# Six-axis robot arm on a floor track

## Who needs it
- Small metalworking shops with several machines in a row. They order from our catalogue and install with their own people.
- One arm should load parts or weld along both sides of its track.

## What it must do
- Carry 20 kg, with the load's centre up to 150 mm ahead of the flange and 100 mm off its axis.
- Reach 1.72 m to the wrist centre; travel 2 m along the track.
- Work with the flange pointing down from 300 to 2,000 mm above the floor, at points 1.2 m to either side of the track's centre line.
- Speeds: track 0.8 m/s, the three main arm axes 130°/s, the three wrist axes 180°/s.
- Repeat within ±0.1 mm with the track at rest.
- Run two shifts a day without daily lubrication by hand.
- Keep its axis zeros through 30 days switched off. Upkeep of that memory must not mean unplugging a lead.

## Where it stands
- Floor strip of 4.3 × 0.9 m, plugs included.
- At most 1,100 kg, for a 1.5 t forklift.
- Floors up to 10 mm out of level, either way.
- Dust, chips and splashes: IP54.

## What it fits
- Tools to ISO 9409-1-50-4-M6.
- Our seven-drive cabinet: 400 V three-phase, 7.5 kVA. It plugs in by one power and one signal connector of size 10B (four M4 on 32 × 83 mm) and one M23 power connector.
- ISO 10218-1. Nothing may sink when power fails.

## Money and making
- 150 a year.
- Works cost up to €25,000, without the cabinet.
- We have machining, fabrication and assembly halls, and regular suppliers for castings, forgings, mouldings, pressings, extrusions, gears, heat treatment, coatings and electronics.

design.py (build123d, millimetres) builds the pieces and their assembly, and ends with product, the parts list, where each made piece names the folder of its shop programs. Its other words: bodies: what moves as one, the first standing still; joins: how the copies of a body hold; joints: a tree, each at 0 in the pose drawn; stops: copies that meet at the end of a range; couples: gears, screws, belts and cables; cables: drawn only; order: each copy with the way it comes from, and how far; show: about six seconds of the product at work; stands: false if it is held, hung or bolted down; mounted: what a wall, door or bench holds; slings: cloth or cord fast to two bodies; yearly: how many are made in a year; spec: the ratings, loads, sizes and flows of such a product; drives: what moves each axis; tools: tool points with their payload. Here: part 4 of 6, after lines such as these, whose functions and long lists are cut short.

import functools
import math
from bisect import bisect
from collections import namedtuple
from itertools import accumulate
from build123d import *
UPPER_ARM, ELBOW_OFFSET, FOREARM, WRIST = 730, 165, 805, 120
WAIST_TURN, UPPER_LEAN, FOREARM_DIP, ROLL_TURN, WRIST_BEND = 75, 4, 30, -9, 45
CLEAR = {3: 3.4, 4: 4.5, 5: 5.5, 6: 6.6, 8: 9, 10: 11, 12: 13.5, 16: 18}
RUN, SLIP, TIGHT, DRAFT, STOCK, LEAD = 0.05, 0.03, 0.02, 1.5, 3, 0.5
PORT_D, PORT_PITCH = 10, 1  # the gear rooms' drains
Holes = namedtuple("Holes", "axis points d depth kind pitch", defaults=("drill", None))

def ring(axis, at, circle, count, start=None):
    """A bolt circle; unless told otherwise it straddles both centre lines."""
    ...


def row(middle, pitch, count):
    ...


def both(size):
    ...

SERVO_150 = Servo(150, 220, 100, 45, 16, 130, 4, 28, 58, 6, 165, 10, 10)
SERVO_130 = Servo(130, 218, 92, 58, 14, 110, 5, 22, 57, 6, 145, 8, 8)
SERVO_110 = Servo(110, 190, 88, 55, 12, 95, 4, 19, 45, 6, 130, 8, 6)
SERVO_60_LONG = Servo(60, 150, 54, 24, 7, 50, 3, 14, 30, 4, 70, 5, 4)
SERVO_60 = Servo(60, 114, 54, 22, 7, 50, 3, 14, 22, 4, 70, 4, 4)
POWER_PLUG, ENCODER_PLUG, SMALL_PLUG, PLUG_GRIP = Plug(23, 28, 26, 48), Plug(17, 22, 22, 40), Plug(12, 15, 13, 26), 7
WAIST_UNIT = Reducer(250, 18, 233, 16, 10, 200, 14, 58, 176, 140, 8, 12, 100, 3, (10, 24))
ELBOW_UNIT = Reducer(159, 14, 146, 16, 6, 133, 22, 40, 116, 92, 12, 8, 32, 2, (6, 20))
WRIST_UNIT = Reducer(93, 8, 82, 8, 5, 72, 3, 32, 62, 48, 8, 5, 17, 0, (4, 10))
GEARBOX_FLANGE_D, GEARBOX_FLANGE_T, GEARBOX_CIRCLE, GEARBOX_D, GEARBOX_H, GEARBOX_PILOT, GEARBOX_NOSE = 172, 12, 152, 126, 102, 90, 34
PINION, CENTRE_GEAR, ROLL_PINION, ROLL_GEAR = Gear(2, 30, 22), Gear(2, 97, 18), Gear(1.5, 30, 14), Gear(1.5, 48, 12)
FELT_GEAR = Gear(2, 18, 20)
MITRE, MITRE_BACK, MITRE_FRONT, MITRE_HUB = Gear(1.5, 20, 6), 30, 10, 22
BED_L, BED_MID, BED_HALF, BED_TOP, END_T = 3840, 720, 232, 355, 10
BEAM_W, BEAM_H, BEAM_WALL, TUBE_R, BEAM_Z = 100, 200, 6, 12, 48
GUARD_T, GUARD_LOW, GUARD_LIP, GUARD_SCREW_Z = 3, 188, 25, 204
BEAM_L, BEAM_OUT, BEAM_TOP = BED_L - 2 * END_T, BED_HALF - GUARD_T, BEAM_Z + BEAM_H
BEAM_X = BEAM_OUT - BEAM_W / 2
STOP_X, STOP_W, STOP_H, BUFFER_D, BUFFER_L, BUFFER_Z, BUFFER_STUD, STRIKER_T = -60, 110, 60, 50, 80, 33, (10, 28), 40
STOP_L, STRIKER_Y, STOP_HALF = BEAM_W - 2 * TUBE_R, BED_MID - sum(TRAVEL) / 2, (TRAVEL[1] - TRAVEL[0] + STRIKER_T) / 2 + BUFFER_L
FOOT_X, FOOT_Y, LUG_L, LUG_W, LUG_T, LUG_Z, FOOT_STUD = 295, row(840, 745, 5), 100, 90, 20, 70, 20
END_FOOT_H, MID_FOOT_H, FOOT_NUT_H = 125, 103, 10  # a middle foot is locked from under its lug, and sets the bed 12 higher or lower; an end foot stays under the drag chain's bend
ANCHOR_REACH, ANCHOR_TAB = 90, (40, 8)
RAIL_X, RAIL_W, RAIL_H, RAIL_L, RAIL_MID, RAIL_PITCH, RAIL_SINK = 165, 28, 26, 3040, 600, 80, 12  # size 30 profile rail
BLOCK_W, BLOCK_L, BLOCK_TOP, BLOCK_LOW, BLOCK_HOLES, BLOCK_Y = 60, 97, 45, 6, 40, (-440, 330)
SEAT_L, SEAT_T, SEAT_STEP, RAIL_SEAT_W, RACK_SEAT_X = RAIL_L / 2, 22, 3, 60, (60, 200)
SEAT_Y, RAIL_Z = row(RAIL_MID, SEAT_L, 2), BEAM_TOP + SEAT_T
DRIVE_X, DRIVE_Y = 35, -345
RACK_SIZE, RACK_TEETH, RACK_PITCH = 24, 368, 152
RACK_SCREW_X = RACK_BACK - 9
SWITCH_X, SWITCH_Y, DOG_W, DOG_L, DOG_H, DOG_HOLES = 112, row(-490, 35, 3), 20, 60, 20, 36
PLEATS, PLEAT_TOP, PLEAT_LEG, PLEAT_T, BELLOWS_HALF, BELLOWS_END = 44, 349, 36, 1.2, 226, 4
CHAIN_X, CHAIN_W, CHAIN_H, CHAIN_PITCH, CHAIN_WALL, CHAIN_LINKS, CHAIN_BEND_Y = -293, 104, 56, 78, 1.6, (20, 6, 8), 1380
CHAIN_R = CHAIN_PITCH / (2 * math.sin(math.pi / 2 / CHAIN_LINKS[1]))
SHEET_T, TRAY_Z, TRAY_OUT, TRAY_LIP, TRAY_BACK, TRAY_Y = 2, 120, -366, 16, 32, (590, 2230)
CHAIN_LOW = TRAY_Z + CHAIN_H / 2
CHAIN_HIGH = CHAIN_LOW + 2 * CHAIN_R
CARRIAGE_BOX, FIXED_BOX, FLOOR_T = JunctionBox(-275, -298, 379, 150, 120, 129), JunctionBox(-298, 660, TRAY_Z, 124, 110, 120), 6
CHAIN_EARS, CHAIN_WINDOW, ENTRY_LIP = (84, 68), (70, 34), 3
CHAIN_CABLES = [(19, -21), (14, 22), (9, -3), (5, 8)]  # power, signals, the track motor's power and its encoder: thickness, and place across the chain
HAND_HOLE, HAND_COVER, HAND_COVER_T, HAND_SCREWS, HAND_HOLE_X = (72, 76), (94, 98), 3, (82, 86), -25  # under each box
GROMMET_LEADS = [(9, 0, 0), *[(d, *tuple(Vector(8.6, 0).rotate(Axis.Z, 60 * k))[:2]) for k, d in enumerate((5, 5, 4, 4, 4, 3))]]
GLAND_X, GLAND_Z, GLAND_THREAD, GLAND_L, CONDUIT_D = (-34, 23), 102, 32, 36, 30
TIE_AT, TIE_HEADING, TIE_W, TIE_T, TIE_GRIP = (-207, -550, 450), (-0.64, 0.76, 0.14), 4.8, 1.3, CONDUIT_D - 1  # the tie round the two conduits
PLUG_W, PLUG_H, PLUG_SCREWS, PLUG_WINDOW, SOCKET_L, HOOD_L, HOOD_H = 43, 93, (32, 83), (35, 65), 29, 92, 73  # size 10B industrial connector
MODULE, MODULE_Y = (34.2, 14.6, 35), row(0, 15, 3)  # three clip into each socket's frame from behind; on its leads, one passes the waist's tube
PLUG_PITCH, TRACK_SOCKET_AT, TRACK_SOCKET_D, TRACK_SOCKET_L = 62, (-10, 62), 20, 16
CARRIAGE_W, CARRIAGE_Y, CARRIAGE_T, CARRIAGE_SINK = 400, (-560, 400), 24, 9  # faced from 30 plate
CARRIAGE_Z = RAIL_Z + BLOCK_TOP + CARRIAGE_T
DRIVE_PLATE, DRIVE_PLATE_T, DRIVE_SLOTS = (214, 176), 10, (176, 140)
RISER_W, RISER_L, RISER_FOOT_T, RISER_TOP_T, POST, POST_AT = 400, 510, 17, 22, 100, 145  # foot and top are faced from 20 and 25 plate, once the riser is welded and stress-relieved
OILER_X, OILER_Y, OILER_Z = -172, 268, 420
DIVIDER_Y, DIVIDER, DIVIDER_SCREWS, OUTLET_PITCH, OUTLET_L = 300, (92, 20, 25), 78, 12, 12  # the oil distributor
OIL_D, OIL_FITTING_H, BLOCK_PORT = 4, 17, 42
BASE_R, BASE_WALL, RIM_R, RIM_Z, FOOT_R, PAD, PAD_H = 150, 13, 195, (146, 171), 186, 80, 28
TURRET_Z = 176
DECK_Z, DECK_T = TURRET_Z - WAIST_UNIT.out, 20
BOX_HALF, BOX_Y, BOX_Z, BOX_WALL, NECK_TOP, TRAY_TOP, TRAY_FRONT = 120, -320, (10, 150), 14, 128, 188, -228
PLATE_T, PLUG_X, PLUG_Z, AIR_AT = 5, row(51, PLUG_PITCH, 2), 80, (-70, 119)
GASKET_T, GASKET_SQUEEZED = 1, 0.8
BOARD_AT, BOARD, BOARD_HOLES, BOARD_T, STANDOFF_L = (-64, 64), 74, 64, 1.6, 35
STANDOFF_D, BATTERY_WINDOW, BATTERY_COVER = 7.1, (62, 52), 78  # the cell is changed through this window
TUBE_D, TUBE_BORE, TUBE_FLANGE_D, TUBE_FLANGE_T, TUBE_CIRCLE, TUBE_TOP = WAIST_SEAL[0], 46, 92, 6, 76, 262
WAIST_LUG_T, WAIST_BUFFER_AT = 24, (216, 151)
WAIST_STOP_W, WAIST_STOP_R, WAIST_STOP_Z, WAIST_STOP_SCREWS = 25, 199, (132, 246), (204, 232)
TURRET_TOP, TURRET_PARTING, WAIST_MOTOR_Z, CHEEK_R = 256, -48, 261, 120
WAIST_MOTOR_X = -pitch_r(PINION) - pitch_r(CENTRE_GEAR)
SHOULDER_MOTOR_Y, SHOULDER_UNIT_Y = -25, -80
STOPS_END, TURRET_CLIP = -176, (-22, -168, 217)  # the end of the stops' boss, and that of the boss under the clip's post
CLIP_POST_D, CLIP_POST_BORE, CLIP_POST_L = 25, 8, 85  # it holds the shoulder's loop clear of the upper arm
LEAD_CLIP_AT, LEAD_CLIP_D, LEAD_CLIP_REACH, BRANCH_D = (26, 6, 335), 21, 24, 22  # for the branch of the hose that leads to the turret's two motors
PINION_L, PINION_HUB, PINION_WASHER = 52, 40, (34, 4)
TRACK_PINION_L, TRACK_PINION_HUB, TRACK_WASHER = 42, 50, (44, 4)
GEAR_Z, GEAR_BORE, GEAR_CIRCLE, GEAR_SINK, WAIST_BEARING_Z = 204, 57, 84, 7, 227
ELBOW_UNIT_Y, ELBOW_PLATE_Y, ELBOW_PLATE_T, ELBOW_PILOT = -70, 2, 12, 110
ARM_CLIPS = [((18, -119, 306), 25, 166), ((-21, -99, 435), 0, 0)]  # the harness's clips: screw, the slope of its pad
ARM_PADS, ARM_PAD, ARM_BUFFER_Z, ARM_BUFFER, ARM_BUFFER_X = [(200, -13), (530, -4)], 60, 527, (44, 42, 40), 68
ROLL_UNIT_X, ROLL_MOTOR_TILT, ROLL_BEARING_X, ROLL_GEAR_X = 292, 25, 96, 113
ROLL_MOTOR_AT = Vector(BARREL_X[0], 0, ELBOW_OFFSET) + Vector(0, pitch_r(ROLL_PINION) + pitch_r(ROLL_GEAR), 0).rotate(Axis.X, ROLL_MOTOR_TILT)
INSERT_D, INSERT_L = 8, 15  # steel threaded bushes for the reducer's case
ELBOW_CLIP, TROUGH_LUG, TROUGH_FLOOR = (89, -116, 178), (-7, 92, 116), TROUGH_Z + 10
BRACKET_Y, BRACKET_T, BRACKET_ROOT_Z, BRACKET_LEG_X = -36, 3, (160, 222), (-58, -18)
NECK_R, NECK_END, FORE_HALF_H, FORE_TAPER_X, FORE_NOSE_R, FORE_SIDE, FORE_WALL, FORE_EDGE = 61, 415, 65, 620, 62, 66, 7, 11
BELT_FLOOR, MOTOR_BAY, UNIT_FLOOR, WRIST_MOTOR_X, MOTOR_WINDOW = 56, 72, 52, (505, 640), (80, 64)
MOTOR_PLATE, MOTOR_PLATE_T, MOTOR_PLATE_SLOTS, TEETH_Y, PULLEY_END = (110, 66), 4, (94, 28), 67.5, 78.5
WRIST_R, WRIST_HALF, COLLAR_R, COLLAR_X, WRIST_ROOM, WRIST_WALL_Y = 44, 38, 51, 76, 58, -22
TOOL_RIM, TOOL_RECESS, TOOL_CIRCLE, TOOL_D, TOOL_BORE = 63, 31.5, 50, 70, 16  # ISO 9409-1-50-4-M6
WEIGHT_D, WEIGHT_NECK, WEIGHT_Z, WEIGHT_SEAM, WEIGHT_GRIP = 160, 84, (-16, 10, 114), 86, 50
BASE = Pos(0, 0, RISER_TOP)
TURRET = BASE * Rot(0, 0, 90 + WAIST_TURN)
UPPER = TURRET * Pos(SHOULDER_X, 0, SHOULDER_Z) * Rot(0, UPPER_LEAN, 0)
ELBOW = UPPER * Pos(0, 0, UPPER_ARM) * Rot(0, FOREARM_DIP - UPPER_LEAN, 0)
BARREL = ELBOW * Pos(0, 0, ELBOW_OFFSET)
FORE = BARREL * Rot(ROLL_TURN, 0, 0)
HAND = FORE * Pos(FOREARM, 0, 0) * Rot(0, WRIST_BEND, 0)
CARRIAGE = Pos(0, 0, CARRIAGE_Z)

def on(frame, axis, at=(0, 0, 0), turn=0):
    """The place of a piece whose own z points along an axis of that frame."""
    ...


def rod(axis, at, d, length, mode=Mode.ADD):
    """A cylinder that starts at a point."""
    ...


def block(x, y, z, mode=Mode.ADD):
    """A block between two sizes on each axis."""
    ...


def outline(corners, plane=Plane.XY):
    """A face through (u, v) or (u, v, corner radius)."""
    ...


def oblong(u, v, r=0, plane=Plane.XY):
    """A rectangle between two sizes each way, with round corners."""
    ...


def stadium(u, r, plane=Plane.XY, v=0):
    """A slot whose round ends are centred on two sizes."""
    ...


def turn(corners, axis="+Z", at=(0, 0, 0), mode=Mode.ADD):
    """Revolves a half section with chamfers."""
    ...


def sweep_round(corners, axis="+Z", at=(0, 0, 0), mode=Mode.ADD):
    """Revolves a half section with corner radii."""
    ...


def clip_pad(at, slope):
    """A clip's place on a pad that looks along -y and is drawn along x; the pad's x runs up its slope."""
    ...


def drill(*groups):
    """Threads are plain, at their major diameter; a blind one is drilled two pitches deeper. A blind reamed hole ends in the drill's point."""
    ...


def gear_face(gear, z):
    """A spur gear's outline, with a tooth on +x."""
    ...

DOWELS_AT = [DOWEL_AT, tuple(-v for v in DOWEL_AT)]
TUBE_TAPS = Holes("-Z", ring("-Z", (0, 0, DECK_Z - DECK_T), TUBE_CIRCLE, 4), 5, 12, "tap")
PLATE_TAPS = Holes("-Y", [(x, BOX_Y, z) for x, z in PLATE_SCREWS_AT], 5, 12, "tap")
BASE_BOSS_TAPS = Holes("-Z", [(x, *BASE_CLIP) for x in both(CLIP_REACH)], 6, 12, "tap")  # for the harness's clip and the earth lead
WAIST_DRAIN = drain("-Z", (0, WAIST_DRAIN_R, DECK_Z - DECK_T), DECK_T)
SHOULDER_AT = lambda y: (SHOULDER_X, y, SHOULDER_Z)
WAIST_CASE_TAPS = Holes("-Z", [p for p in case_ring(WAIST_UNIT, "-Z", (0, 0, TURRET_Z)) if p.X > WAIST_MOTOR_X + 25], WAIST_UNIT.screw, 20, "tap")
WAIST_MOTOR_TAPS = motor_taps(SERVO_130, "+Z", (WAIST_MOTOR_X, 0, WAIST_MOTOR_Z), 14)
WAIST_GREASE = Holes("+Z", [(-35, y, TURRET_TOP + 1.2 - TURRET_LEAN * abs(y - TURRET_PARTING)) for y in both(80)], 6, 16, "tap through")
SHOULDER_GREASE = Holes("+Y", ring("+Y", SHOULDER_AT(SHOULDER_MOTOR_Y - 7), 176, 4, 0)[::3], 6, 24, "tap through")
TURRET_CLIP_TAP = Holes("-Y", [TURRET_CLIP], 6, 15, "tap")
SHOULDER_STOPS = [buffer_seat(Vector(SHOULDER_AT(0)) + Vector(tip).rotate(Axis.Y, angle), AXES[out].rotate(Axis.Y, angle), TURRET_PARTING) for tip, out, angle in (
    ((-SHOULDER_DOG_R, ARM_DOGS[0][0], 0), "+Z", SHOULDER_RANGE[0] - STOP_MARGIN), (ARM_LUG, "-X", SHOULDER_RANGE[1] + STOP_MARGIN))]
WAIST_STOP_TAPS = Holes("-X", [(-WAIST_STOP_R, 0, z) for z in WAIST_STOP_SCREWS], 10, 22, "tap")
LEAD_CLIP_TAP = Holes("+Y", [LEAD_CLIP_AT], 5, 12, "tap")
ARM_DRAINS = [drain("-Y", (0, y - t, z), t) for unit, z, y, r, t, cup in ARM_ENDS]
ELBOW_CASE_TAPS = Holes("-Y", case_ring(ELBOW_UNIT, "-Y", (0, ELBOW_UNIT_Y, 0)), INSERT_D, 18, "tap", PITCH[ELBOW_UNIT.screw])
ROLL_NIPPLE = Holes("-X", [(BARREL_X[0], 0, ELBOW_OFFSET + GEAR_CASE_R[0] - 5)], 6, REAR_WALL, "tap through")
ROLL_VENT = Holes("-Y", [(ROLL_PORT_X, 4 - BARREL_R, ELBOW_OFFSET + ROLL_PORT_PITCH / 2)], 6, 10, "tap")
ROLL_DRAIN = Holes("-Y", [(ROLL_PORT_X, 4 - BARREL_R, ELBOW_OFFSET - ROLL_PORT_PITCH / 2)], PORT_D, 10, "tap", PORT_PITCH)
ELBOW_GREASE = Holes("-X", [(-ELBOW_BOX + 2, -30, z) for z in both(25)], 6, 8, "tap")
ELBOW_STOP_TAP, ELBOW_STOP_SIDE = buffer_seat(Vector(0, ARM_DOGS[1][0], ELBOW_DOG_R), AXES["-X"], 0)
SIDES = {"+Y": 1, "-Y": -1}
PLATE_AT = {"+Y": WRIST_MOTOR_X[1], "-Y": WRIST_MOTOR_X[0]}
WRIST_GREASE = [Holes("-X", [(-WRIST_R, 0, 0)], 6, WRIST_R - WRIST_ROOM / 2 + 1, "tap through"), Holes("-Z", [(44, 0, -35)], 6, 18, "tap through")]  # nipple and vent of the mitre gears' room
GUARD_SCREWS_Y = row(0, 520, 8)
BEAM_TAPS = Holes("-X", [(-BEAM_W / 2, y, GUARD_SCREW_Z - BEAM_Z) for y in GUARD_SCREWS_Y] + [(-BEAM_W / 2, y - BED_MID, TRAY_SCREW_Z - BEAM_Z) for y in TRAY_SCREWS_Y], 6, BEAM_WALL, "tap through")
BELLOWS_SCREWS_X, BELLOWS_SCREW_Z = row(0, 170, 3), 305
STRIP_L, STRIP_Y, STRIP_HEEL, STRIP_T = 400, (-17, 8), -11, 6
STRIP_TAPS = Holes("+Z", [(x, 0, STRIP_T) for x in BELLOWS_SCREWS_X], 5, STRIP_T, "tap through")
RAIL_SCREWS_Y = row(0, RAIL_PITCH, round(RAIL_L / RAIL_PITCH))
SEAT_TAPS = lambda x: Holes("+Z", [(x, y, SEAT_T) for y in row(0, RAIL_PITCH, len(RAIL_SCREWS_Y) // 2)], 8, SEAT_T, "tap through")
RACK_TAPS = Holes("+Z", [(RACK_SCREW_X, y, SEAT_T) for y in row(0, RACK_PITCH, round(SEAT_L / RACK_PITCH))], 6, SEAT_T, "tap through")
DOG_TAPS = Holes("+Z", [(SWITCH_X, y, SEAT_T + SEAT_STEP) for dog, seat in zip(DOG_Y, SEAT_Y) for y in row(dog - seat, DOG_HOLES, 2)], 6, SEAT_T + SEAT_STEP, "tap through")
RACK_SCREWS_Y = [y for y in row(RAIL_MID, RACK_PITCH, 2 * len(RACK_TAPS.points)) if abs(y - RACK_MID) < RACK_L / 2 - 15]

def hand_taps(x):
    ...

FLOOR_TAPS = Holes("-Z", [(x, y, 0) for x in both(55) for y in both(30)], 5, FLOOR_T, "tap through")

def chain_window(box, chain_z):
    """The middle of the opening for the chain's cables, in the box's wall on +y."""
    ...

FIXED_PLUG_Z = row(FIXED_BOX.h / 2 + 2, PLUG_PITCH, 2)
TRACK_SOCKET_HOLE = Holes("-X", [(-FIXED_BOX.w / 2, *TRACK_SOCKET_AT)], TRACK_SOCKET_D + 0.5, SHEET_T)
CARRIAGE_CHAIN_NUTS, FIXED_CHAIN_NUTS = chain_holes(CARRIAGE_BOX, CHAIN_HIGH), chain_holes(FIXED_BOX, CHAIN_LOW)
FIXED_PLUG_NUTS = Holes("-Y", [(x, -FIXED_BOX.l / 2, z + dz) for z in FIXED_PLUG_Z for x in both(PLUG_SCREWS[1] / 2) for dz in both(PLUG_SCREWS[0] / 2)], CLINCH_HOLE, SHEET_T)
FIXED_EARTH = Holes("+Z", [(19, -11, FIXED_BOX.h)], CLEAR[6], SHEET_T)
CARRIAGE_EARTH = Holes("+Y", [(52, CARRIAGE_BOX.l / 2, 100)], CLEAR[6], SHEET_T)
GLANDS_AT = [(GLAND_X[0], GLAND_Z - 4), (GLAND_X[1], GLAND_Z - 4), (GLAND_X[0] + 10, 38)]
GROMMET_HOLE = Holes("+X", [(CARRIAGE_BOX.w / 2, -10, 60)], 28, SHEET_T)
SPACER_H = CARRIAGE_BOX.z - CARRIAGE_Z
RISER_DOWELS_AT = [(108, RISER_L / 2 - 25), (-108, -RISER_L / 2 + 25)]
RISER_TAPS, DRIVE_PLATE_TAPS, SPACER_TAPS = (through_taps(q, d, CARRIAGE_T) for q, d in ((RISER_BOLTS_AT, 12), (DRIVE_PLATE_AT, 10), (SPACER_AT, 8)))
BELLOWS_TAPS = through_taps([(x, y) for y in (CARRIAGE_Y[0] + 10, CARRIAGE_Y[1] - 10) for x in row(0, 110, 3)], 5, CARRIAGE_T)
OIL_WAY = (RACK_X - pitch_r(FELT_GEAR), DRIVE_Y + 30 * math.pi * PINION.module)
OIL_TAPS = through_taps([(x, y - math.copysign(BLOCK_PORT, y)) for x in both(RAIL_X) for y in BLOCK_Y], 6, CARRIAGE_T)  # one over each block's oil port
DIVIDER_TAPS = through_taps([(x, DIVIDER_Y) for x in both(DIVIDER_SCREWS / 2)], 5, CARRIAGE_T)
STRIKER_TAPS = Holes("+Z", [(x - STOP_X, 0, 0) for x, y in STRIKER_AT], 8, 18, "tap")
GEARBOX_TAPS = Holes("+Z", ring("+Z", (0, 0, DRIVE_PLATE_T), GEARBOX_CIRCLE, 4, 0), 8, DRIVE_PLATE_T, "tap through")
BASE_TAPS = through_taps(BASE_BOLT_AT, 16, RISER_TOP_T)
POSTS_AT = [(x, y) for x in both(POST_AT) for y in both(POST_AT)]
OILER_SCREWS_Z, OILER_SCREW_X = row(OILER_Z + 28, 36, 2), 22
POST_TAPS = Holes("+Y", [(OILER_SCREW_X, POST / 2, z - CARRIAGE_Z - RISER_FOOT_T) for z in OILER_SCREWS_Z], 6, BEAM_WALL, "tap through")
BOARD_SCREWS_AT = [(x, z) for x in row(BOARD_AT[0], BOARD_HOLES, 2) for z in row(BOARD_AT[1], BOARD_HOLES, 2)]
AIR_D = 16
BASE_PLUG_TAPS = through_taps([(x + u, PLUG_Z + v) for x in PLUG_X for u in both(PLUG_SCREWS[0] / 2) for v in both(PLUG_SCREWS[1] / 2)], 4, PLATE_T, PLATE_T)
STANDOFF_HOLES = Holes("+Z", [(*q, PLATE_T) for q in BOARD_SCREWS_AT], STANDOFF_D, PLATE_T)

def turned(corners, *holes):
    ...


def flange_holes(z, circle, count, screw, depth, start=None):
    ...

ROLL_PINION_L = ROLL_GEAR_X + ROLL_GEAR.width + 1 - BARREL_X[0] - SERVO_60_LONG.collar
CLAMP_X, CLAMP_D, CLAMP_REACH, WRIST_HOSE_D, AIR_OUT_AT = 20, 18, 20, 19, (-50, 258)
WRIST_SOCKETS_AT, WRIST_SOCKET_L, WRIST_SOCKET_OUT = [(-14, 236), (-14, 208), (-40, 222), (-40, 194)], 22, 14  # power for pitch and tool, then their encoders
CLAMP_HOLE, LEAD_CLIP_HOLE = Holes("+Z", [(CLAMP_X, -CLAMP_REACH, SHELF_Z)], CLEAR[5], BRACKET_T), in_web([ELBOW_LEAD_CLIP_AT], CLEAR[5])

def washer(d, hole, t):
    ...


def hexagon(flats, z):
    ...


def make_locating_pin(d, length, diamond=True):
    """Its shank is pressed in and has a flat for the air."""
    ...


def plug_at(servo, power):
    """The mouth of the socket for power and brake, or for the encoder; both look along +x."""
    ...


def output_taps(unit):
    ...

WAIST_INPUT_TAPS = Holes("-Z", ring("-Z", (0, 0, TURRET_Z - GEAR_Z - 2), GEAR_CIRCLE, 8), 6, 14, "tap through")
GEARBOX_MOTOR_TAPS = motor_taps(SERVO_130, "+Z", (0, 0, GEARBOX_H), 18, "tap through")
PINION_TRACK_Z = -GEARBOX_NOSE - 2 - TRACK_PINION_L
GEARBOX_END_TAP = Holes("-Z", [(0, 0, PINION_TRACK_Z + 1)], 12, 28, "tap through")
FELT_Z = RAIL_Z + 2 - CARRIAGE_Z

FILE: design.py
def make_felt_gear():
    with BuildPart() as p:
        extrude(gear_face(FELT_GEAR, FELT_Z), FELT_GEAR.width, dir=(0, 0, 1))
        rod("+Z", (0, 0, FELT_Z), 12 + 2 * SLIP, FELT_GEAR.width, Mode.SUBTRACT)
    return p.part


def make_felt_axle():
    """Oil comes from a fitting in its top, and leaves by a cross hole inside the felt."""
    low, high, middle = FELT_Z - RUN, FELT_Z + FELT_GEAR.width + RUN, FELT_Z + FELT_GEAR.width / 2
    with BuildPart() as p:
        turn([(0, low - 3), (9, low - 3), (9, low), (6, low), (6, high), (9, high), (9, -CARRIAGE_T), (5, -CARRIAGE_T), (5, 0, LEAD), (3, 0), (3, -8), (1.5, -8), (1.5, middle - 3), (0, middle - 3)])
        rod("+X", (-9, 0, middle), 2.5, 18, Mode.SUBTRACT)
    return p.part


def make_oil_fitting():
    with BuildPart() as p:
        hexagon(10, (0, 5))
        turn([(0, -5.5), (3, -5.5, LEAD), (3, 0), (4.5, 0), (4.5, OIL_FITTING_H, LEAD), (0, OIL_FITTING_H)])
        drill(*[Holes("+Z", [(0, 0, OIL_FITTING_H)], d, depth) for d, depth in ((OIL_D, 12), (2.5, OIL_FITTING_H + 6))])
    return p.part


OUTLETS_AT = [(x, 0, DIVIDER[2] + OUTLET_L) for x in row(0, OUTLET_PITCH, 5)]
INLET_AT = (-DIVIDER[0] / 2 - OUTLET_L, 0, DIVIDER[2] / 2)


def make_oil_distributor():
    with BuildPart() as p:
        block(both(DIVIDER[0] / 2), both(DIVIDER[1] / 2), (0, DIVIDER[2]))
        for at in OUTLETS_AT:
            rod("-Z", at, 9, OUTLET_L)
        rod("+X", INLET_AT, 12, OUTLET_L)
        drill(Holes("+Z", OUTLETS_AT, OIL_D, 10), Holes("-X", [INLET_AT], 6, 10), Holes("+Z", [(x, 0, DIVIDER[2]) for x, y, z in DIVIDER_TAPS.points], CLEAR[5], DIVIDER[2]))
    return p.part


def rail_section(grow=0):
    half, waist = RAIL_W / 2 + grow, RAIL_W / 2 - 3 + grow
    side = [(half, 0), (half, 8), (waist, 11 + grow), (waist, 17 - grow), (half, 20 - grow), (half, RAIL_H - 2 + grow), (half - 2, RAIL_H + grow)]
    return outline(side + [(-x, z) for x, z in side[::-1]], Plane.XZ)


def make_rail():
    with BuildPart() as p:
        extrude(rail_section(), RAIL_L / 2, both=True)
        drill(Holes("+Z", [(0, y, RAIL_H) for y in RAIL_SCREWS_Y], CLEAR[8], RAIL_H))
        drill(Holes("+Z", [(0, y, RAIL_H) for y in RAIL_SCREWS_Y], 14, RAIL_SINK))
    return p.part


BLOCK_TAPS = Holes("+Z", [(x, y, BLOCK_TOP) for x in both(BLOCK_HOLES / 2) for y in both(BLOCK_HOLES / 2)], 8, 12, "tap through")


def make_guide_block():
    with BuildPart() as p:
        block(both(BLOCK_W / 2), both(35), (BLOCK_LOW, BLOCK_TOP))
        block(both(BLOCK_W / 2 - 1), both(BLOCK_L / 2), (BLOCK_LOW, BLOCK_TOP - 2))
        rod("-Z", (0, BLOCK_PORT, BLOCK_TOP), 12, 3)  # the top oil port's adapter, which seals against the carriage
        extrude(rail_section(SLIP), BLOCK_L, both=True, mode=Mode.SUBTRACT)
        drill(BLOCK_TAPS, Holes("+Z", [(0, BLOCK_PORT, BLOCK_TOP)], 3, BLOCK_TOP - RAIL_H))
    return p.part


FOOT_HEXAGON = (30, 44)


def make_levelling_foot(height):
    """The stud has a hexagon and turns in its base, whose tab takes an M12 floor anchor."""
    wide, thick = ANCHOR_TAB
    with BuildPart() as p:
        extrude(stadium((0, ANCHOR_REACH), wide / 2, Plane.XY.rotated((0, 0, 90))), thick)
        drill(Holes("+Z", [(0, ANCHOR_REACH, thick)], CLEAR[12], thick))
        sweep_round([(0, 0), (46, 0), (46, 10, 4), (20, 30, 5), (FOOT_STUD / 2, 32), (FOOT_STUD / 2, height - 1), (FOOT_STUD / 2 - 1, height), (0, height)])
        hexagon(24, FOOT_HEXAGON)
    return p.part


def make_buffer(d, length, stud, stud_l):
    with BuildPart() as p:
        sweep_round([(0, -stud_l), (stud / 2, -stud_l), (stud / 2, 0), (d / 2, 0), (d / 2, length, d / 10), (0, length)])
    return p.part


def make_elbow_buffer():
    w, h, high = ARM_BUFFER
    with BuildPart() as p:
        extrude(oblong(both(w / 2), both(h / 2), 6), high)
        fillet(p.edges().group_by(Axis.Z)[-1], 5)
        drill(Holes("+Z", [(0, 0, high)], 15, high - 10), Holes("+Z", [(0, 0, 10)], CLEAR[8], 10))
    return p.part


def make_bellows(length):
    """From the carriage's end at y = 0 to the end plate; the feet of its stiffeners glide on the beams."""
    start, pitch = BELLOWS_END, (length - 2 * BELLOWS_END) / PLEATS
    depth, thick = math.sqrt(PLEAT_LEG ** 2 - pitch ** 2 / 4), PLEAT_T * PLEAT_LEG / (pitch / 2)
    folds = [(start + k * pitch / 2, PLEAT_TOP - (depth - thick) * (k % 2)) for k in range(2 * PLEATS + 1)]
    with BuildPart() as p:
        extrude(outline(folds + [(y, z - thick) for y, z in folds[::-1]], Plane.YZ), BELLOWS_HALF, both=True)
        block(both(BELLOWS_HALF), (0, start), (PLEAT_TOP - 32, PLEAT_TOP))
        block(both(BELLOWS_HALF), (length - start, length), (BELLOWS_SCREW_Z - 10, PLEAT_TOP))
        for y, z in folds[7::8]:
            for side in both(1):
                block((side * (RACK_SEAT_X[1] + 2), side * (BEAM_OUT - TUBE_R)), row(y, PLEAT_T, 2), (BEAM_TOP + 0.3, z - thick / 2))
        block(both(CARRIAGE_W / 2 - 60), (-20, 0), (CARRIAGE_Z, CARRIAGE_Z + 3))
        drill(Holes("+Z", [(x, -10, CARRIAGE_Z + 3) for x, y, z in BELLOWS_TAPS.points[:3]], CLEAR[5], 3), Holes("+Y", [(x, length, BELLOWS_SCREW_Z) for x in BELLOWS_SCREWS_X], CLEAR[5], BELLOWS_END))
    return p.part


def chain_pivots():
    top, bend, bottom = CHAIN_LINKS
    return ([Vector(CHAIN_BEND_Y - k * CHAIN_PITCH, CHAIN_HIGH) for k in range(top, 0, -1)]
            + [Vector(CHAIN_BEND_Y, CHAIN_LOW + CHAIN_R) + Vector(0, CHAIN_R).rotate(Axis.Z, -180 * k / bend) for k in range(bend + 1)]
            + [Vector(CHAIN_BEND_Y - k * CHAIN_PITCH, CHAIN_LOW) for k in range(1, bottom + 1)])


def make_drag_chain():
    """Its hinged links are drawn as one thin-walled piece, which folds between carriage and bed."""
    pivots, ends = chain_pivots(), (CARRIAGE_BOX.y + CARRIAGE_BOX.l / 2, FIXED_BOX.y + FIXED_BOX.l / 2)
    middle, side = (CHAIN_BEND_Y, CHAIN_LOW + CHAIN_R), Plane.YZ

    def band(half):
        outer, inner = CHAIN_R + half, CHAIN_R - half
        corner = lambda y, r: (y, middle[1] + r)
        with BuildSketch(side, mode=Mode.PRIVATE) as s:
            with BuildLine():
                Polyline(corner(middle[0], outer), corner(ends[0], outer), corner(ends[0], inner), corner(middle[0], inner))
                ThreePointArc(corner(middle[0], inner), (middle[0] + inner, middle[1]), corner(middle[0], -inner))
                Polyline(corner(middle[0], -inner), corner(ends[1], -inner), corner(ends[1], -outer), corner(middle[0], -outer))
                ThreePointArc(corner(middle[0], -outer), (middle[0] + outer, middle[1]), corner(middle[0], outer))
            make_face()
        return s.sketch

    joints = [side * Pos(q) * Rot(0, 0, math.degrees(math.atan2(*tuple(b - a)[1::-1]))) for a, q, b in zip([pivots[0], *pivots], pivots, [*pivots[1:], pivots[-1]])]
    with BuildPart() as p:
        extrude(band(CHAIN_H / 2), CHAIN_W / 2, both=True)
        extrude(band(CHAIN_H / 2 - CHAIN_WALL), CHAIN_W / 2 - CHAIN_WALL, both=True, mode=Mode.SUBTRACT)
        between_bars = Solid.extrude(oblong(both(20), both(CHAIN_W / 2 - 19), 5, Plane.XZ.offset(-CHAIN_H)), (0, -2 * CHAIN_H, 0))
        slits = [Solid.make_box(3, 14, CHAIN_W + 2, Plane((-1.5, y - 7, -CHAIN_W / 2 - 1))) for y in both(CHAIN_H / 2 - 3)]
        pins = [Solid.make_cylinder(10, 1, Plane((0, 0, z))) for z in (CHAIN_W / 2, -CHAIN_W / 2 - 1)]
        add([j * tool for j in joints for tool in (between_bars, *slits)], mode=Mode.SUBTRACT)
        add([j * pin for j in joints for pin in pins])
        for box, taps, y in ((CARRIAGE_BOX, CARRIAGE_CHAIN_NUTS, ends[0]), (FIXED_BOX, FIXED_CHAIN_NUTS, ends[1])):  # end brackets
            for x, _, z in taps.points:
                centre = CHAIN_HIGH if box is CARRIAGE_BOX else CHAIN_LOW
                way = math.copysign(1, box.z + z - centre)
                block(row(box.x + x - CHAIN_X, 16, 2), (y, y + 3), (centre + way * (CHAIN_H / 2 - 1), box.z + z + way * 7))
            drill(Holes("+Y", [(box.x + x - CHAIN_X, y + 3, box.z + z) for x, _, z in taps.points], CLEAR[4], 3))
    return p.part


PEG_D, PEG_Z = 6, 11


def make_panel_socket():
    """Bulkhead housing with the frame for its modules, and locking levers; its length lies along y."""
    with BuildPart() as p:
        extrude(oblong(both(PLUG_W / 2), both(PLUG_H / 2), 5), 4)
        extrude(oblong(both(PLUG_W / 2), both(HOOD_H / 2), 5), SOCKET_L)
        extrude(oblong(both(PLUG_WINDOW[0] / 2 - 1), both(PLUG_WINDOW[1] / 2 - 1), 3), -12)
        extrude(oblong(both(PLUG_WINDOW[0] / 2 - 1), both(PLUG_WINDOW[1] / 2 - 1), 3, Plane.XY.offset(SOCKET_L)), 14)
        block(both(MODULE[0] / 2), both(MODULE_Y[-1] + MODULE[1] / 2), (-12, MODULE[2] - 12), Mode.SUBTRACT)
        for x in SIDES.values():
            for y in both(20):
                block((x * PLUG_W / 2, x * (PLUG_W / 2 + 2)), row(y, 14, 2), (6, 12))
                block((x * (PLUG_W / 2 + 0.4), x * (PLUG_W / 2 + 1.2)), row(y, 14, 2), (6, SOCKET_L + PEG_Z + 7))
                block((x * (PLUG_W / 2 + 0.4), x * (PLUG_W / 2 + 1.2)), (y, math.copysign(PLUG_H / 2 + 2, y)), (16, 28))
        for y in SIDES.values():  # each lever is gripped at a short end
            block(both(PLUG_W / 2 + 1.2), (y * (PLUG_H / 2 + 1), y * (PLUG_H / 2 + 3)), (16, 28))
        for y in both(20):
            rod("+X", (-PLUG_W, y, SOCKET_L + PEG_Z), PEG_D + 0.1, PLUG_W / 2, Mode.SUBTRACT)
            rod("-X", (PLUG_W, y, SOCKET_L + PEG_Z), PEG_D + 0.1, PLUG_W / 2, Mode.SUBTRACT)
        drill(Holes("+Z", [(x, y, 4) for x in both(PLUG_SCREWS[0] / 2) for y in both(PLUG_SCREWS[1] / 2)], CLEAR[4], 4))
    return p.part


def make_module():
    with BuildPart() as p:
        extrude(oblong(both(MODULE[0] / 2), both(MODULE[1] / 2), 1), MODULE[2])
    return p.part


def make_plug_hood():
    with BuildPart() as p:
        extrude(oblong(both(PLUG_W / 2), both(HOOD_H / 2), 4), HOOD_L)
        fillet(p.edges().group_by(Axis.Z)[-1], 3)
        for y in both(20):  # the levers latch on these pegs
            turn([(0, -PLUG_W / 2 - 1), (PEG_D / 2, -PLUG_W / 2 - 1, 0.5), (PEG_D / 2, PLUG_W / 2 + 1, 0.5), (0, PLUG_W / 2 + 1)], "+X", (0, y, PEG_Z))
        hexagon(36, (HOOD_L, HOOD_L + 12))
        sweep_round([(0, HOOD_L), (18, HOOD_L), (18, HOOD_L + 32, 3), (0, HOOD_L + 32)])
        extrude(oblong(both(PLUG_WINDOW[0] / 2 - 1), both(PLUG_WINDOW[1] / 2 - 1), 3), 14.5, mode=Mode.SUBTRACT)
        extrude(oblong(both(PLUG_WINDOW[0] / 2), both(PLUG_WINDOW[1] / 2), 3, Plane.XY.offset(14.5)), HOOD_L - 18, mode=Mode.SUBTRACT)
        rod("+Z", (0, 0, 20), CONDUIT_D + 0.5, HOOD_L + 12, Mode.SUBTRACT)
    return p.part


def make_gland():
    with BuildPart() as p:
        hexagon(41, (0, 10))
        sweep_round([(0, -12), (GLAND_THREAD / 2, -12), (GLAND_THREAD / 2, 0), (20, 0), (20, GLAND_L, 4), (0, GLAND_L)])
        rod("+Z", (0, 0, -12), CONDUIT_D - 2, 12, Mode.SUBTRACT)
        rod("+Z", (0, 0, 0), CONDUIT_D + 0.5, GLAND_L, Mode.SUBTRACT)
    return p.part


def make_blanking_plug():
    with BuildPart() as p:
        turn([(0, -12), (GLAND_THREAD / 2, -12, LEAD), (GLAND_THREAD / 2, 0), (20, 0), (20, 4, 1.5), (0, 4)])
        block(both(11), both(1.2), (1.5, 4), Mode.SUBTRACT)
    return p.part


def make_grommet():
    r = GROMMET_HOLE.d / 2 + 0.7
    return turned([(0, -SHEET_T - 2), (r + 0.4, -SHEET_T - 2), (r + 1, -SHEET_T), (r, -SHEET_T), (r, 0), (r + 3, 0), (r + 3, 4), (0, 4)],
                  *[Holes("+Z", [(x, y, 4)], d - 0.4, 8) for d, x, y in GROMMET_LEADS])


def make_cable_entry():
    """Split rubber block that snaps into a box's window and squeezes each cable."""
    wide, high = (size / 2 for size in CHAIN_WINDOW)
    with BuildPart() as p:
        extrude(oblong(both(wide), both(high), 5), -SHEET_T)
        for z, t in ((0, 4), (-SHEET_T, -12)):
            extrude(oblong(both(wide + ENTRY_LIP), both(high + ENTRY_LIP), 5 + ENTRY_LIP, Plane.XY.offset(z)), t)
        drill(*[Holes("+Z", [(x, 0, 4)], d - 0.4, 20) for d, x in CHAIN_CABLES])
    return p.part


def make_track_socket():
    with BuildPart() as p:
        hexagon(27, (0, 5))
        turn([(0, -12), (TRACK_SOCKET_D / 2, -12, LEAD), (TRACK_SOCKET_D / 2, 0), (POWER_PLUG.thread / 2, 0), (POWER_PLUG.thread / 2, TRACK_SOCKET_L, LEAD), (0, TRACK_SOCKET_L)])
    return p.part


def make_wrist_socket():
    """Straight, and slim enough for the roll tube."""
    r, body = SMALL_PLUG.thread / 2, SMALL_PLUG.d / 2
    with BuildPart() as p:
        turn([(0, -WRIST_SOCKET_L), (body, -WRIST_SOCKET_L, 2), (body, 0), (r, 0), (r, WRIST_SOCKET_OUT, LEAD), (0, WRIST_SOCKET_OUT)])
        for y in both(1):  # spanner flats
            block(both(body), (y * (body - 1), y * body), (-8, -2), Mode.SUBTRACT)
    return p.part


def make_drain_plug():  # DIN 908 with its sealing ring
    with BuildPart() as p:
        turn([(0, -7), (PORT_D / 2, -7, LEAD), (PORT_D / 2, 0), (7, 0), (7, 4, LEAD), (0, 4)])
        with BuildSketch(Plane.XY.offset(4)):
            RegularPolygon(2.5, 6, major_radius=False)
        extrude(amount=-5, mode=Mode.SUBTRACT)
    return p.part


def make_set_screw():  # ISO 4026 M4x6
    return turned([(0, -6), (2, -6, 0.48), (2, 0), (1.1, 0), (1.1, -2), (0, -2)])


def make_air_inlet():
    with BuildPart() as p:
        hexagon(24, (0, 6))
        turn([(5, -14), (AIR_D / 2, -14), (AIR_D / 2, 0), (11, 0), (11, 15, 1.5), (5, 15)])
        rod("+Z", (0, 0, 0), 10, 6, Mode.SUBTRACT)
    return p.part


def make_switch():
    """Inductive, M12 x 1; z = 0 is the top of the carriage."""
    low = RAIL_Z + SEAT_STEP + DOG_H + 2 - CARRIAGE_Z
    return turned([(0, low), (6, low, LEAD), (6, 18), (4, 18), (4, 28, 1), (0, 28)])


def make_grease_nipple():
    with BuildPart() as p:
        hexagon(7, (0, 3))
        turn([(0, -5.5), (3, -5.5, LEAD), (3, 0), (2.2, 0), (2.2, 6), (3.2, 7.5), (3.2, 9), (2, 10.5), (0, 10.5)])
    return p.part


def make_vent_plug():
    with BuildPart() as p:
        hexagon(7, (0, 4))
        turn([(0, -5.5), (3, -5.5, LEAD), (3, 6, 1), (0, 6)])
    return p.part


LUG_BARREL = (20, 0, 3)


def make_earth_lug():
    """A toothed ring terminal; its lead leaves along +x."""
    with BuildPart() as p:
        rod("+Z", (0, 0, 0), 12, 1)
        block((0, 14), both(2), (0, 1))
        rod("-X", LUG_BARREL, 5.4, 10)
        rod("+Z", (0, 0, 0), 6.4, 1, Mode.SUBTRACT)
    return p.part


def make_standoff():
    return washer(STANDOFF_D, 4, STANDOFF_L)


def make_thread_insert():
    return washer(INSERT_D, ELBOW_UNIT.screw, INSERT_L)


def make_tube_grommet(d, bore, hole):
    """Slit rubber sleeve in the mouth of a tube or hole, which squeezes it by 3%."""
    shank = round(1.03 * bore, 1) / 2
    return turned([(hole / 2, -14), (shank, -14, 1), (shank, 0), (d / 2 + 2, 0), (d / 2 + 2, 8, 2), (hole / 2, 8, 1.5)])


def make_cable_tie():
    """Drawn tight round two conduits that run along z, and cut off at its head."""
    with BuildPart() as p:
        with BuildSketch():
            SlotCenterToCenter(CONDUIT_D, TIE_GRIP + 2 * TIE_T)
            SlotCenterToCenter(CONDUIT_D, TIE_GRIP, mode=Mode.SUBTRACT)
        extrude(amount=TIE_W / 2, both=True)
        block(both(4), (TIE_GRIP / 2, TIE_GRIP / 2 + 6), both(4))
    return p.part


def clip_middle(d, reach):
    return 0, -reach, d / 2 + 1.5


def make_p_clip(d, reach, screw):
    """The origin is where its screw enters; the cable runs along x."""
    start = Vector(clip_middle(d, reach)) - Vector(8, 0, 0)
    with BuildPart() as p:
        rod("+X", start, d + 3, 16)
        block(both(8), (-reach, 8), (0, 2))
        rod("+X", start, d, 16, Mode.SUBTRACT)
        drill(Holes("+Z", [(0, 0, 2)], CLEAR[screw], 2))
    return p.part


OILER_R, OILER_BODY_H, OILER_COLLAR_H, OILER_TANK_H = 60, 165, 22, 112
OILER_BACK, OILER_OUTLET = POST_AT + POST / 2 - OILER_Y, (48, 0, 30)


def make_lubricator_pump():
    with BuildPart() as p:
        sweep_round([(0, 0), (34, 0, 4), (34, 60), (OILER_R - 6, 66, 4), (OILER_R - 6, OILER_BODY_H), (0, OILER_BODY_H)])
        rod("+X", (0, 0, OILER_OUTLET[2]), 12, OILER_OUTLET[0])  # push-in outlet
        x = -POST_AT - OILER_X
        block(row(x, 70, 2), (OILER_BACK, OILER_BACK + 6), (0, 145))
        block((x - 25, x + 10), (OILER_BACK, -30), (80, 140))
        drill(Holes("+Y", [(x + OILER_SCREW_X, OILER_BACK + 6, z - OILER_Z) for z in OILER_SCREWS_Z], CLEAR[6], 6))
    return p.part


def make_lubricator_collar():
    return turned([(0, 0), (OILER_R - 2, 0, 2), (OILER_R - 2, OILER_COLLAR_H), (0, OILER_COLLAR_H)])


def make_lubricator_tank():
    with BuildPart() as p:
        sweep_round([(0, 0), (OILER_R - 3, 0), (OILER_R - 3, OILER_TANK_H - 24), (OILER_R, OILER_TANK_H - 24), (OILER_R, OILER_TANK_H, 7), (0, OILER_TANK_H)])
        rod("+Z", (0, 0, 0), 2 * OILER_R - 14, OILER_TANK_H - 4, Mode.SUBTRACT)
    return p.part


def make_test_weight():
    """A neck, a drum and an end disc; z = 0 is the tool face."""
    neck, top, end = WEIGHT_Z
    rim, collar = TOOL_RIM / 2 + SLIP, TOOL_D / 2 + 2
    return turned([(TOOL_BORE / 2, 0), (rim, 0), (rim, -5, LEAD), (collar, -5), (collar, neck, LEAD), (WEIGHT_NECK / 2, neck, 1), (WEIGHT_NECK / 2, top), (WEIGHT_D / 2, top, 3),
                   (WEIGHT_D / 2, WEIGHT_SEAM - 2), (WEIGHT_D / 2 - 2, WEIGHT_SEAM), (WEIGHT_D / 2, WEIGHT_SEAM + 2), (WEIGHT_D / 2, end, 3), (TOOL_BORE / 2, end, 1)],
                  flange_holes(WEIGHT_GRIP, TOOL_CIRCLE, 4, 6, WEIGHT_GRIP), Holes("+Z", ring("+Z", (0, 0, end), TOOL_CIRCLE, 4), 11, end - WEIGHT_GRIP, "counterbore"))

# ================================================================ where the pieces sit
WORLD = Location()
BED_HALVES = [Pos(0, BED_MID, 0) * Rot(0, 0, a) for a in (0, 180)]
SEATS = {x: [Pos(0, y, BEAM_TOP) * Rot(0, 0, a) for y in SEAT_Y] for x, a in ((-RAIL_X, 180), (RAIL_X, 0))}
FEET = [(x, y) for y in FOOT_Y for x in both(FOOT_X)]
END_FEET, MID_FEET = FEET[:2] + FEET[-2:], FEET[2:-2]

MIDDLE_FEET = [Pos(x, y) * Rot(0, 0, 90 * (x < 0 and TRAY_Y[0] < y < TRAY_Y[1])) for x, y in MID_FEET]  # under the tray the tab points outward, so that its anchor is drilled from above
FOOT_NUTS = [Pos(*q, LUG_Z + LUG_T) for q in END_FEET] + [Pos(*q, LUG_Z - FOOT_NUT_H) for q in MID_FEET]
STOPS = [Pos(STOP_X, BED_MID, BEAM_TOP) * Rot(0, 0, a) * Pos(0, STOP_HALF, 0) for a in (180, 0)]
LUGS = [Pos(math.copysign(BEAM_OUT, x), y, 0) * Rot(0, 0, 180 * (x < 0)) for x, y in FEET]
BLOCKS = [Pos(x, y, RAIL_Z) * Rot(0, 0, 180 * (y > 0)) for x in both(RAIL_X) for y in BLOCK_Y]
BELLOWS = [Pos(0, CARRIAGE_Y[0], 0) * Rot(0, 0, 180), Pos(0, CARRIAGE_Y[1], 0)]
BELLOWS_L = (CARRIAGE_Y[0] - BED_MID + BEAM_L / 2, BED_MID + BEAM_L / 2 - CARRIAGE_Y[1])
STRIPS = [on(h, "-Y", (0, -BEAM_L / 2 + BELLOWS_END + STRIP_T, BELLOWS_SCREW_Z)) for h in BED_HALVES]
FIXED, MOVING = Pos(*FIXED_BOX[:3]), Pos(*CARRIAGE_BOX[:3])
GEARBOX = CARRIAGE * Pos(DRIVE_X, DRIVE_Y, DRIVE_PLATE_T)
TRACK_MOTOR = GEARBOX * Pos(0, 0, GEARBOX_H)
POSTS = [CARRIAGE * Pos(*q, RISER_FOOT_T) for q in POSTS_AT]
OILER = Pos(OILER_X, OILER_Y, OILER_Z)
DISTRIBUTOR = CARRIAGE * Pos(0, DIVIDER_Y, 0)
OIL_FITTINGS = [CARRIAGE * Pos(q) for q in (*OIL_TAPS.points, (*OIL_WAY, 0))]
# One of each pair of pins is round; the other's lands stand square to the line between them.
LOCATING_PINS, DIAMOND_PINS = ([frame * Pos(*at[k]) * Rot(0, 0, math.degrees(math.atan2(at[k][1], at[k][0]))) for frame, at in ((CARRIAGE, RISER_DOWELS_AT), (BASE, DOWELS_AT))] for k in (0, 1))
ENTRIES = [on(frame, "+Y", chain_window(box, z)) for frame, box, z in ((FIXED, FIXED_BOX, CHAIN_LOW), (MOVING, CARRIAGE_BOX, CHAIN_HIGH))]
HAND_HOLES = [on(FIXED, "-Z"), on(MOVING, "-Z", (HAND_HOLE_X, 0, 0))]
GROMMET = on(MOVING, "+X", GROMMET_HOLE.points[0], 90)
TRACK_SOCKET = on(FIXED, "-X", TRACK_SOCKET_HOLE.points[0])
GASKET = on(BASE, "-Y", (0, BOX_Y, 0))
PANEL = GASKET * Pos(0, 0, GASKET_SQUEEZED)
PANEL_FACE = PANEL * Pos(0, 0, PLATE_T)
BOARD_PLACE = PANEL_FACE * Pos(*BOARD_AT, -STANDOFF_L - BOARD_T)
BASE_SOCKETS = [PANEL * Pos(x, PLUG_Z, PLATE_T) for x in PLUG_X]
FIXED_SOCKETS = [on(FIXED, "-Y", (0, -FIXED_BOX.l / 2, z), 90) for z in FIXED_PLUG_Z]
MODULES = [[sockets[k] * Pos(0, y, -12) for sockets in (FIXED_SOCKETS, BASE_SOCKETS) for y in MODULE_Y] for k in (0, 1)]  # power, signal
GLANDS = [on(MOVING, "-Y", (x, -CARRIAGE_BOX.l / 2, z)) for x, z in GLANDS_AT]
CONDUIT_TIE = on(WORLD, TIE_HEADING, TIE_AT, -60)
AIR_FITTINGS = [PANEL * Pos(*AIR_AT, PLATE_T), on(ELBOW, "+Y", (AIR_OUT_AT[0], BRACKET_Y + BRACKET_T / 2, AIR_OUT_AT[1]))]
WAIST, WAIST_OUT = (on(frame, "-Z", (0, 0, TURRET_Z)) for frame in (TURRET, BASE))
WAIST_MOTOR = TURRET * Pos(WAIST_MOTOR_X, 0, WAIST_MOTOR_Z)
TRACK_PINION, WAIST_PINION = GEARBOX * Pos(0, 0, PINION_TRACK_Z), WAIST_MOTOR * Pos(0, 0, -SERVO_130.collar - PINION_L)
SHOULDER, SHOULDER_OUT = on(TURRET, "-Y", SHOULDER_AT(SHOULDER_UNIT_Y)), on(UPPER, "-Y", (0, SHOULDER_UNIT_Y, 0))
SHOULDER_MOTOR = on(TURRET, "+Y", SHOULDER_AT(SHOULDER_MOTOR_Y))
ELBOW_DRIVE, ELBOW_OUT = on(ELBOW, "-Y", (0, ELBOW_UNIT_Y, 0)), on(UPPER, "-Y", (0, ELBOW_UNIT_Y, UPPER_ARM))
ELBOW_MOUNT = on(ELBOW, "+Y", (0, ELBOW_PLATE_Y, 0))
ELBOW_MOTOR = ELBOW_MOUNT * Pos(0, 0, ELBOW_PLATE_T)
roll = lambda x, turn=0, frame=BARREL: on(frame, "+X", (x, 0, 0), turn)
ROLL_MOTOR = on(ELBOW, "-X", ROLL_MOTOR_AT, -ROLL_MOTOR_TILT)
ROLL_ROTOR = ROLL_MOTOR * Rot(0, 0, 180 / ROLL_PINION.teeth)
ROLL_PINION_PLACE = ROLL_ROTOR * Pos(0, 0, -SERVO_60_LONG.collar - ROLL_PINION_L)
PITCH_DRIVE, PITCH_OUT = on(FORE, "+Y", (FOREARM, -UNIT_FLOOR - WRIST_UNIT.flange_t, 0)), on(HAND, "+Y", (0, -UNIT_FLOOR - WRIST_UNIT.flange_t, 0))
CROSS = on(FORE, "+Y", (FOREARM, 0, 0))
CROSS_SHAFT_PLACE = CROSS * Rot(0, 0, WRIST_BEND + 180 / MITRE.teeth)
TOOL_DRIVE, TOOL = roll(COLLAR_X, frame=HAND), roll(WRIST, frame=HAND)
MITRES = [CROSS_SHAFT_PLACE, roll(0, frame=HAND)]
BELT_SIDES = ("-Y", "+Y")  # pitch, tool
PLATES = [on(FORE, a, (PLATE_AT[a], SIDES[a] * BELT_FLOOR, 0)) for a in BELT_SIDES]
WRIST_MOTORS = [plate * Rot(180, 0, 0) for plate in PLATES]
MOTOR_PULLEYS = [plate * Pos(0, 0, TEETH_Y - BELT_FLOOR) for plate in PLATES]
INPUT_PULLEYS = [on(FORE, "-Y", (FOREARM, -TEETH_Y, 0)), CROSS_SHAFT_PLACE * Pos(0, 0, TEETH_Y)]
PULLEY_TOP = Pos(0, 0, PULLEY_END - TEETH_Y)
END_WASHERS = [ROLL_PINION_PLACE * Rot(180, 0, 0), *[place * PULLEY_TOP for place in INPUT_PULLEYS]]
COVERS = [on(FORE, a, (0, SIDES[a] * FORE_SIDE, 0)) for a in BELT_SIDES]
NIPPLES, VENTS = ([*[on(frame, g.axis, g.points[k]) for frame, g in ((TURRET, WAIST_GREASE), (TURRET, SHOULDER_GREASE), (ELBOW, ELBOW_GREASE))],
                   *[on(frame, g[k].axis, g[k].points[0]) for frame, g in ((ELBOW, (ROLL_NIPPLE, ROLL_VENT)), (HAND, WRIST_GREASE))]] for k in (0, 1))
DRAINS = [on(frame, g.axis, g.points[0]) for frame, g in ((BASE, WAIST_DRAIN), *[(UPPER, g) for g in ARM_DRAINS], (ELBOW, ROLL_DRAIN))]
INSERTS = [on(ELBOW, "+Y", q) * Pos(0, 0, LEAD) for q in ELBOW_CASE_TAPS.points]
AXIS_BUFFERS = [*[on(BASE, axis, (x, *WAIST_BUFFER_AT)) for axis, x in zip(("-X", "+X"), both(WAIST_LUG_T / 2))],
                *[on(TURRET, tap.axis, tap.points[0]) for tap, ends in SHOULDER_STOPS], on(ELBOW, ELBOW_STOP_TAP.axis, ELBOW_STOP_TAP.points[0])]
CLIP_POST = on(TURRET, "-Y", TURRET_CLIP, 200)
CLIPS = [on(BASE, "-Z", BASE_BOSS_TAPS.points[1], -90), CLIP_POST * Pos(0, 0, CLIP_POST_L), *[UPPER * clip_pad(at, slope).location * Rot(0, 0, turn) for at, slope, turn in ARM_CLIPS], on(ELBOW, "-X", ELBOW_CLIP, 15)]
LEAD_CLIP, ELBOW_LEAD_CLIP, CLAMP = on(TURRET, "+Y", LEAD_CLIP_AT, -90), on(ELBOW, "-Y", LEAD_CLIP_HOLE.points[0], 180), on(ELBOW, "+Z", CLAMP_HOLE.points[0], 180)
WRIST_SOCKETS = [on(ELBOW, "-Y", (x, BRACKET_Y + BRACKET_T / 2, z)) for x, z in WRIST_SOCKETS_AT]
BRACKET_PLUGS = [socket * Pos(0, 0, WRIST_SOCKET_OUT) for socket in WRIST_SOCKETS]
# Each motor: its body, its place with the sockets along +x, its size, and how its two plugs are swivelled.
Motor = namedtuple("Motor", "body place size swivels")
MOTORS = {"track": Motor("carriage", TRACK_MOTOR * Rot(0, 0, -90), SERVO_130, (-90, -70)), "waist": Motor("turret", WAIST_MOTOR * Rot(0, 0, 90), SERVO_130, (215, 215)),
          "shoulder": Motor("turret", SHOULDER_MOTOR * Rot(0, 0, 180), SERVO_150, (190, 190)), "elbow": Motor("elbow", ELBOW_MOTOR * Rot(0, 0, 180), SERVO_110, (-25, -25)),
          "roll": Motor("elbow", ROLL_MOTOR * Rot(0, 0, -90), SERVO_60_LONG, (40, 90)), "pitch": Motor("forearm", WRIST_MOTORS[0], SERVO_60, (180, -30)),
          "tool": Motor("forearm", WRIST_MOTORS[1] * Rot(0, 0, 180), SERVO_60, (210, -30))}
POWER_PLUGS, ENCODER_PLUGS = ([on(m.place, "+X", plug_at(m.size, power), m.swivels[not power]) for m in MOTORS.values()] for power in (True, False))
FEED_PLUG = TRACK_SOCKET * Pos(0, 0, TRACK_SOCKET_L) * Rot(0, 0, 110)
EARTH_LUGS = [on(FIXED, "-Z", Vector(FIXED_EARTH.points[0]) - Vector(0, 0, SHEET_T), 180), on(MOVING, "-Y", Vector(CARRIAGE_EARTH.points[0]) - Vector(0, SHEET_T, 0), -90),
              on(BASE, "-Z", BASE_BOSS_TAPS.points[0], 90)]
CLINCH_NUTS = [on(frame, g.axis, q) * Rot(180, 0, 0) * Pos(0, 0, SHEET_T) for frame, g in ((FIXED, FIXED_PLUG_NUTS), (FIXED, FIXED_CHAIN_NUTS), (MOVING, CARRIAGE_CHAIN_NUTS)) for q in g.points]
O_RINGS = lambda unit: Pos(0, 0, -unit.spigot / 2)
CENTRE = Holes("+Z", [(0, 0, 0)], 0, 0)


def output_pin(frame, unit):
    return frame * Pos(-unit.out_circle / 2, 0, unit.out) * make_locating_pin(*unit.pin)


# Screws: size, length, the grip over the threads they enter, those threads, and the body that carries them.
# Cap screws are class 12.9 and button heads 10.9; all are set with medium threadlocker.
# In and on cast aluminium they get 4 N m (M5), 9 (M6) and 12 (M8), which the metal bears even as cast.
# The pitch output's screws go into steel and bear on the heat-treated wrist housing; they get 7 N m.
Screws = namedtuple("Screws", "d length grip into body button", defaults=(False,))
SCREWS = {
    "Rail screw": Screws(8, 30, RAIL_H - RAIL_SINK, [(s, SEAT_TAPS(RAIL_X)) for side in SEATS.values() for s in side], "bed"),
    "Rack screw": Screws(6, 40, RACK_SIZE, [(Pos(0, 0, RAIL_Z), RACK_TAPS._replace(points=[(RACK_SCREW_X, y, 0) for y in RACK_SCREWS_Y]))], "bed"),
    "Dog screw": Screws(6, 30, DOG_H - 7, [(s, DOG_TAPS._replace(points=DOG_TAPS.points[2 * k:2 * k + 2])) for k, s in enumerate(SEATS[RAIL_X])], "bed"),
    "Guard screw": Screws(6, 10, GUARD_T, [(h * Pos(-BEAM_X, 0, BEAM_Z), BEAM_TAPS._replace(points=BEAM_TAPS.points[:len(GUARD_SCREWS_Y)])) for h in BED_HALVES], "bed", True),
    "Tray screw": Screws(6, 10, SHEET_T, [(Pos(-BEAM_X, BED_MID, BEAM_Z), BEAM_TAPS._replace(points=BEAM_TAPS.points[len(GUARD_SCREWS_Y):]))], "bed", True),
    "Floor screw": Screws(5, 8, SHEET_T, [(FIXED, FLOOR_TAPS)], "bed", True),
    "Fixed socket screw": Screws(4, 10, 4, [(FIXED, FIXED_PLUG_NUTS)], "bed"),
    "Fixed chain screw": Screws(4, 8, 3, [(FIXED, FIXED_CHAIN_NUTS)], "bed"),
    "Fixed cover screw": Screws(4, 10, GASKET_SQUEEZED + HAND_COVER_T, [(FIXED, hand_taps(0))], "bed", True),
    "End plate screw": Screws(5, 20, END_T + BELLOWS_END, [(place, STRIP_TAPS) for place in STRIPS], "bed", True),
    "Block screw": Screws(8, 25, CARRIAGE_T - CARRIAGE_SINK, [(b, BLOCK_TAPS) for b in BLOCKS], "carriage"),
    "Striker screw": Screws(8, 30, CARRIAGE_T - CARRIAGE_SINK, [(CARRIAGE * Pos(STOP_X, STRIKER_Y, -CARRIAGE_T), STRIKER_TAPS)], "carriage"),
    "Bellows screw": Screws(5, 12, 3, [(CARRIAGE, BELLOWS_TAPS)], "carriage", True),
    "Gearbox plate screw": Screws(10, 30, DRIVE_PLATE_T, [(CARRIAGE, DRIVE_PLATE_TAPS)], "carriage"),
    "Gearbox screw": Screws(8, 20, GEARBOX_FLANGE_T, [(GEARBOX * Pos(0, 0, -DRIVE_PLATE_T), GEARBOX_TAPS)], "carriage"),
    "Track motor screw": Screws(8, 30, SERVO_130.flange, [(GEARBOX, GEARBOX_MOTOR_TAPS)], "carriage"),
    "Track pinion screw": Screws(12, 30, TRACK_WASHER[1] + 1, [(GEARBOX, GEARBOX_END_TAP)], "track pinion"),
    "Spacer screw": Screws(8, 65, SPACER_H + FLOOR_T, [(CARRIAGE, SPACER_TAPS)], "carriage"),
    "Moving chain screw": Screws(4, 8, 3, [(MOVING, CARRIAGE_CHAIN_NUTS)], "carriage"),
    "Carriage cover screw": Screws(4, 10, GASKET_SQUEEZED + HAND_COVER_T, [(MOVING, hand_taps(HAND_HOLE_X))], "carriage", True),
    "Distributor screw": Screws(5, 35, DIVIDER[2], [(CARRIAGE, DIVIDER_TAPS)], "carriage"),
    "Riser bolt": Screws(12, 40, RISER_FOOT_T, [(CARRIAGE, RISER_TAPS)], "carriage"),
    "Lubricator screw": Screws(6, 12, 6, [(POSTS[1], POST_TAPS)], "carriage"),
    "Base bolt": Screws(16, 50, PAD_H, [(BASE, BASE_TAPS)], "carriage"),
    "Plate screw": Screws(5, 16, GASKET_SQUEEZED + PLATE_T, [(BASE, PLATE_TAPS)], "carriage", True),
    "Base socket screw": Screws(4, 10, 4, [(PANEL, BASE_PLUG_TAPS)], "carriage"),
    "Standoff screw": Screws(4, 12, GASKET_SQUEEZED + SHEET_T, [(PANEL, STANDOFF_HOLES)], "carriage"),
    "Board screw": Screws(4, 8, BOARD_T, [(PANEL_FACE, CENTRE._replace(axis="-Z", points=[(*q, -STANDOFF_L) for q in BOARD_SCREWS_AT]))], "carriage"),
    "Waist output screw": Screws(12, 40, DECK_T, [(WAIST_OUT, output_taps(WAIST_UNIT))], "carriage"),
    "Cable tube screw": Screws(5, 16, TUBE_FLANGE_T, [(BASE, TUBE_TAPS)], "carriage"),
    "Earth screw": Screws(6, 10, 1, [(EARTH_LUGS[2], CENTRE)], "carriage", True),
    "Earth stud": Screws(6, 10, 0, [(FIXED, FIXED_EARTH), (MOVING, CARRIAGE_EARTH)], None, True),
    "Clip screw": Screws(6, 12, 2, [(place, CENTRE) for place in (CLIPS[0], *CLIPS[2:])], None),
    "Post screw": Screws(6, 100, CLIP_POST_L + 2, [(TURRET, TURRET_CLIP_TAP)], "turret"),
    "Lead clip screw": Screws(5, 12, 2, [(TURRET, LEAD_CLIP_TAP)], "turret"),
    "Waist case screw": Screws(10, 35, WAIST_UNIT.flange_t, [(TURRET, WAIST_CASE_TAPS)], "turret"),
    "Waist stop screw": Screws(10, 45, WAIST_STOP_W, [(TURRET, WAIST_STOP_TAPS)], "turret"),
    "Centre gear screw": Screws(6, 20, CENTRE_GEAR.width - GEAR_SINK - 2, [(WAIST, WAIST_INPUT_TAPS)], "waist gear"),
    "Waist motor screw": Screws(8, 25, SERVO_130.flange, [(TURRET, WAIST_MOTOR_TAPS)], "turret"),
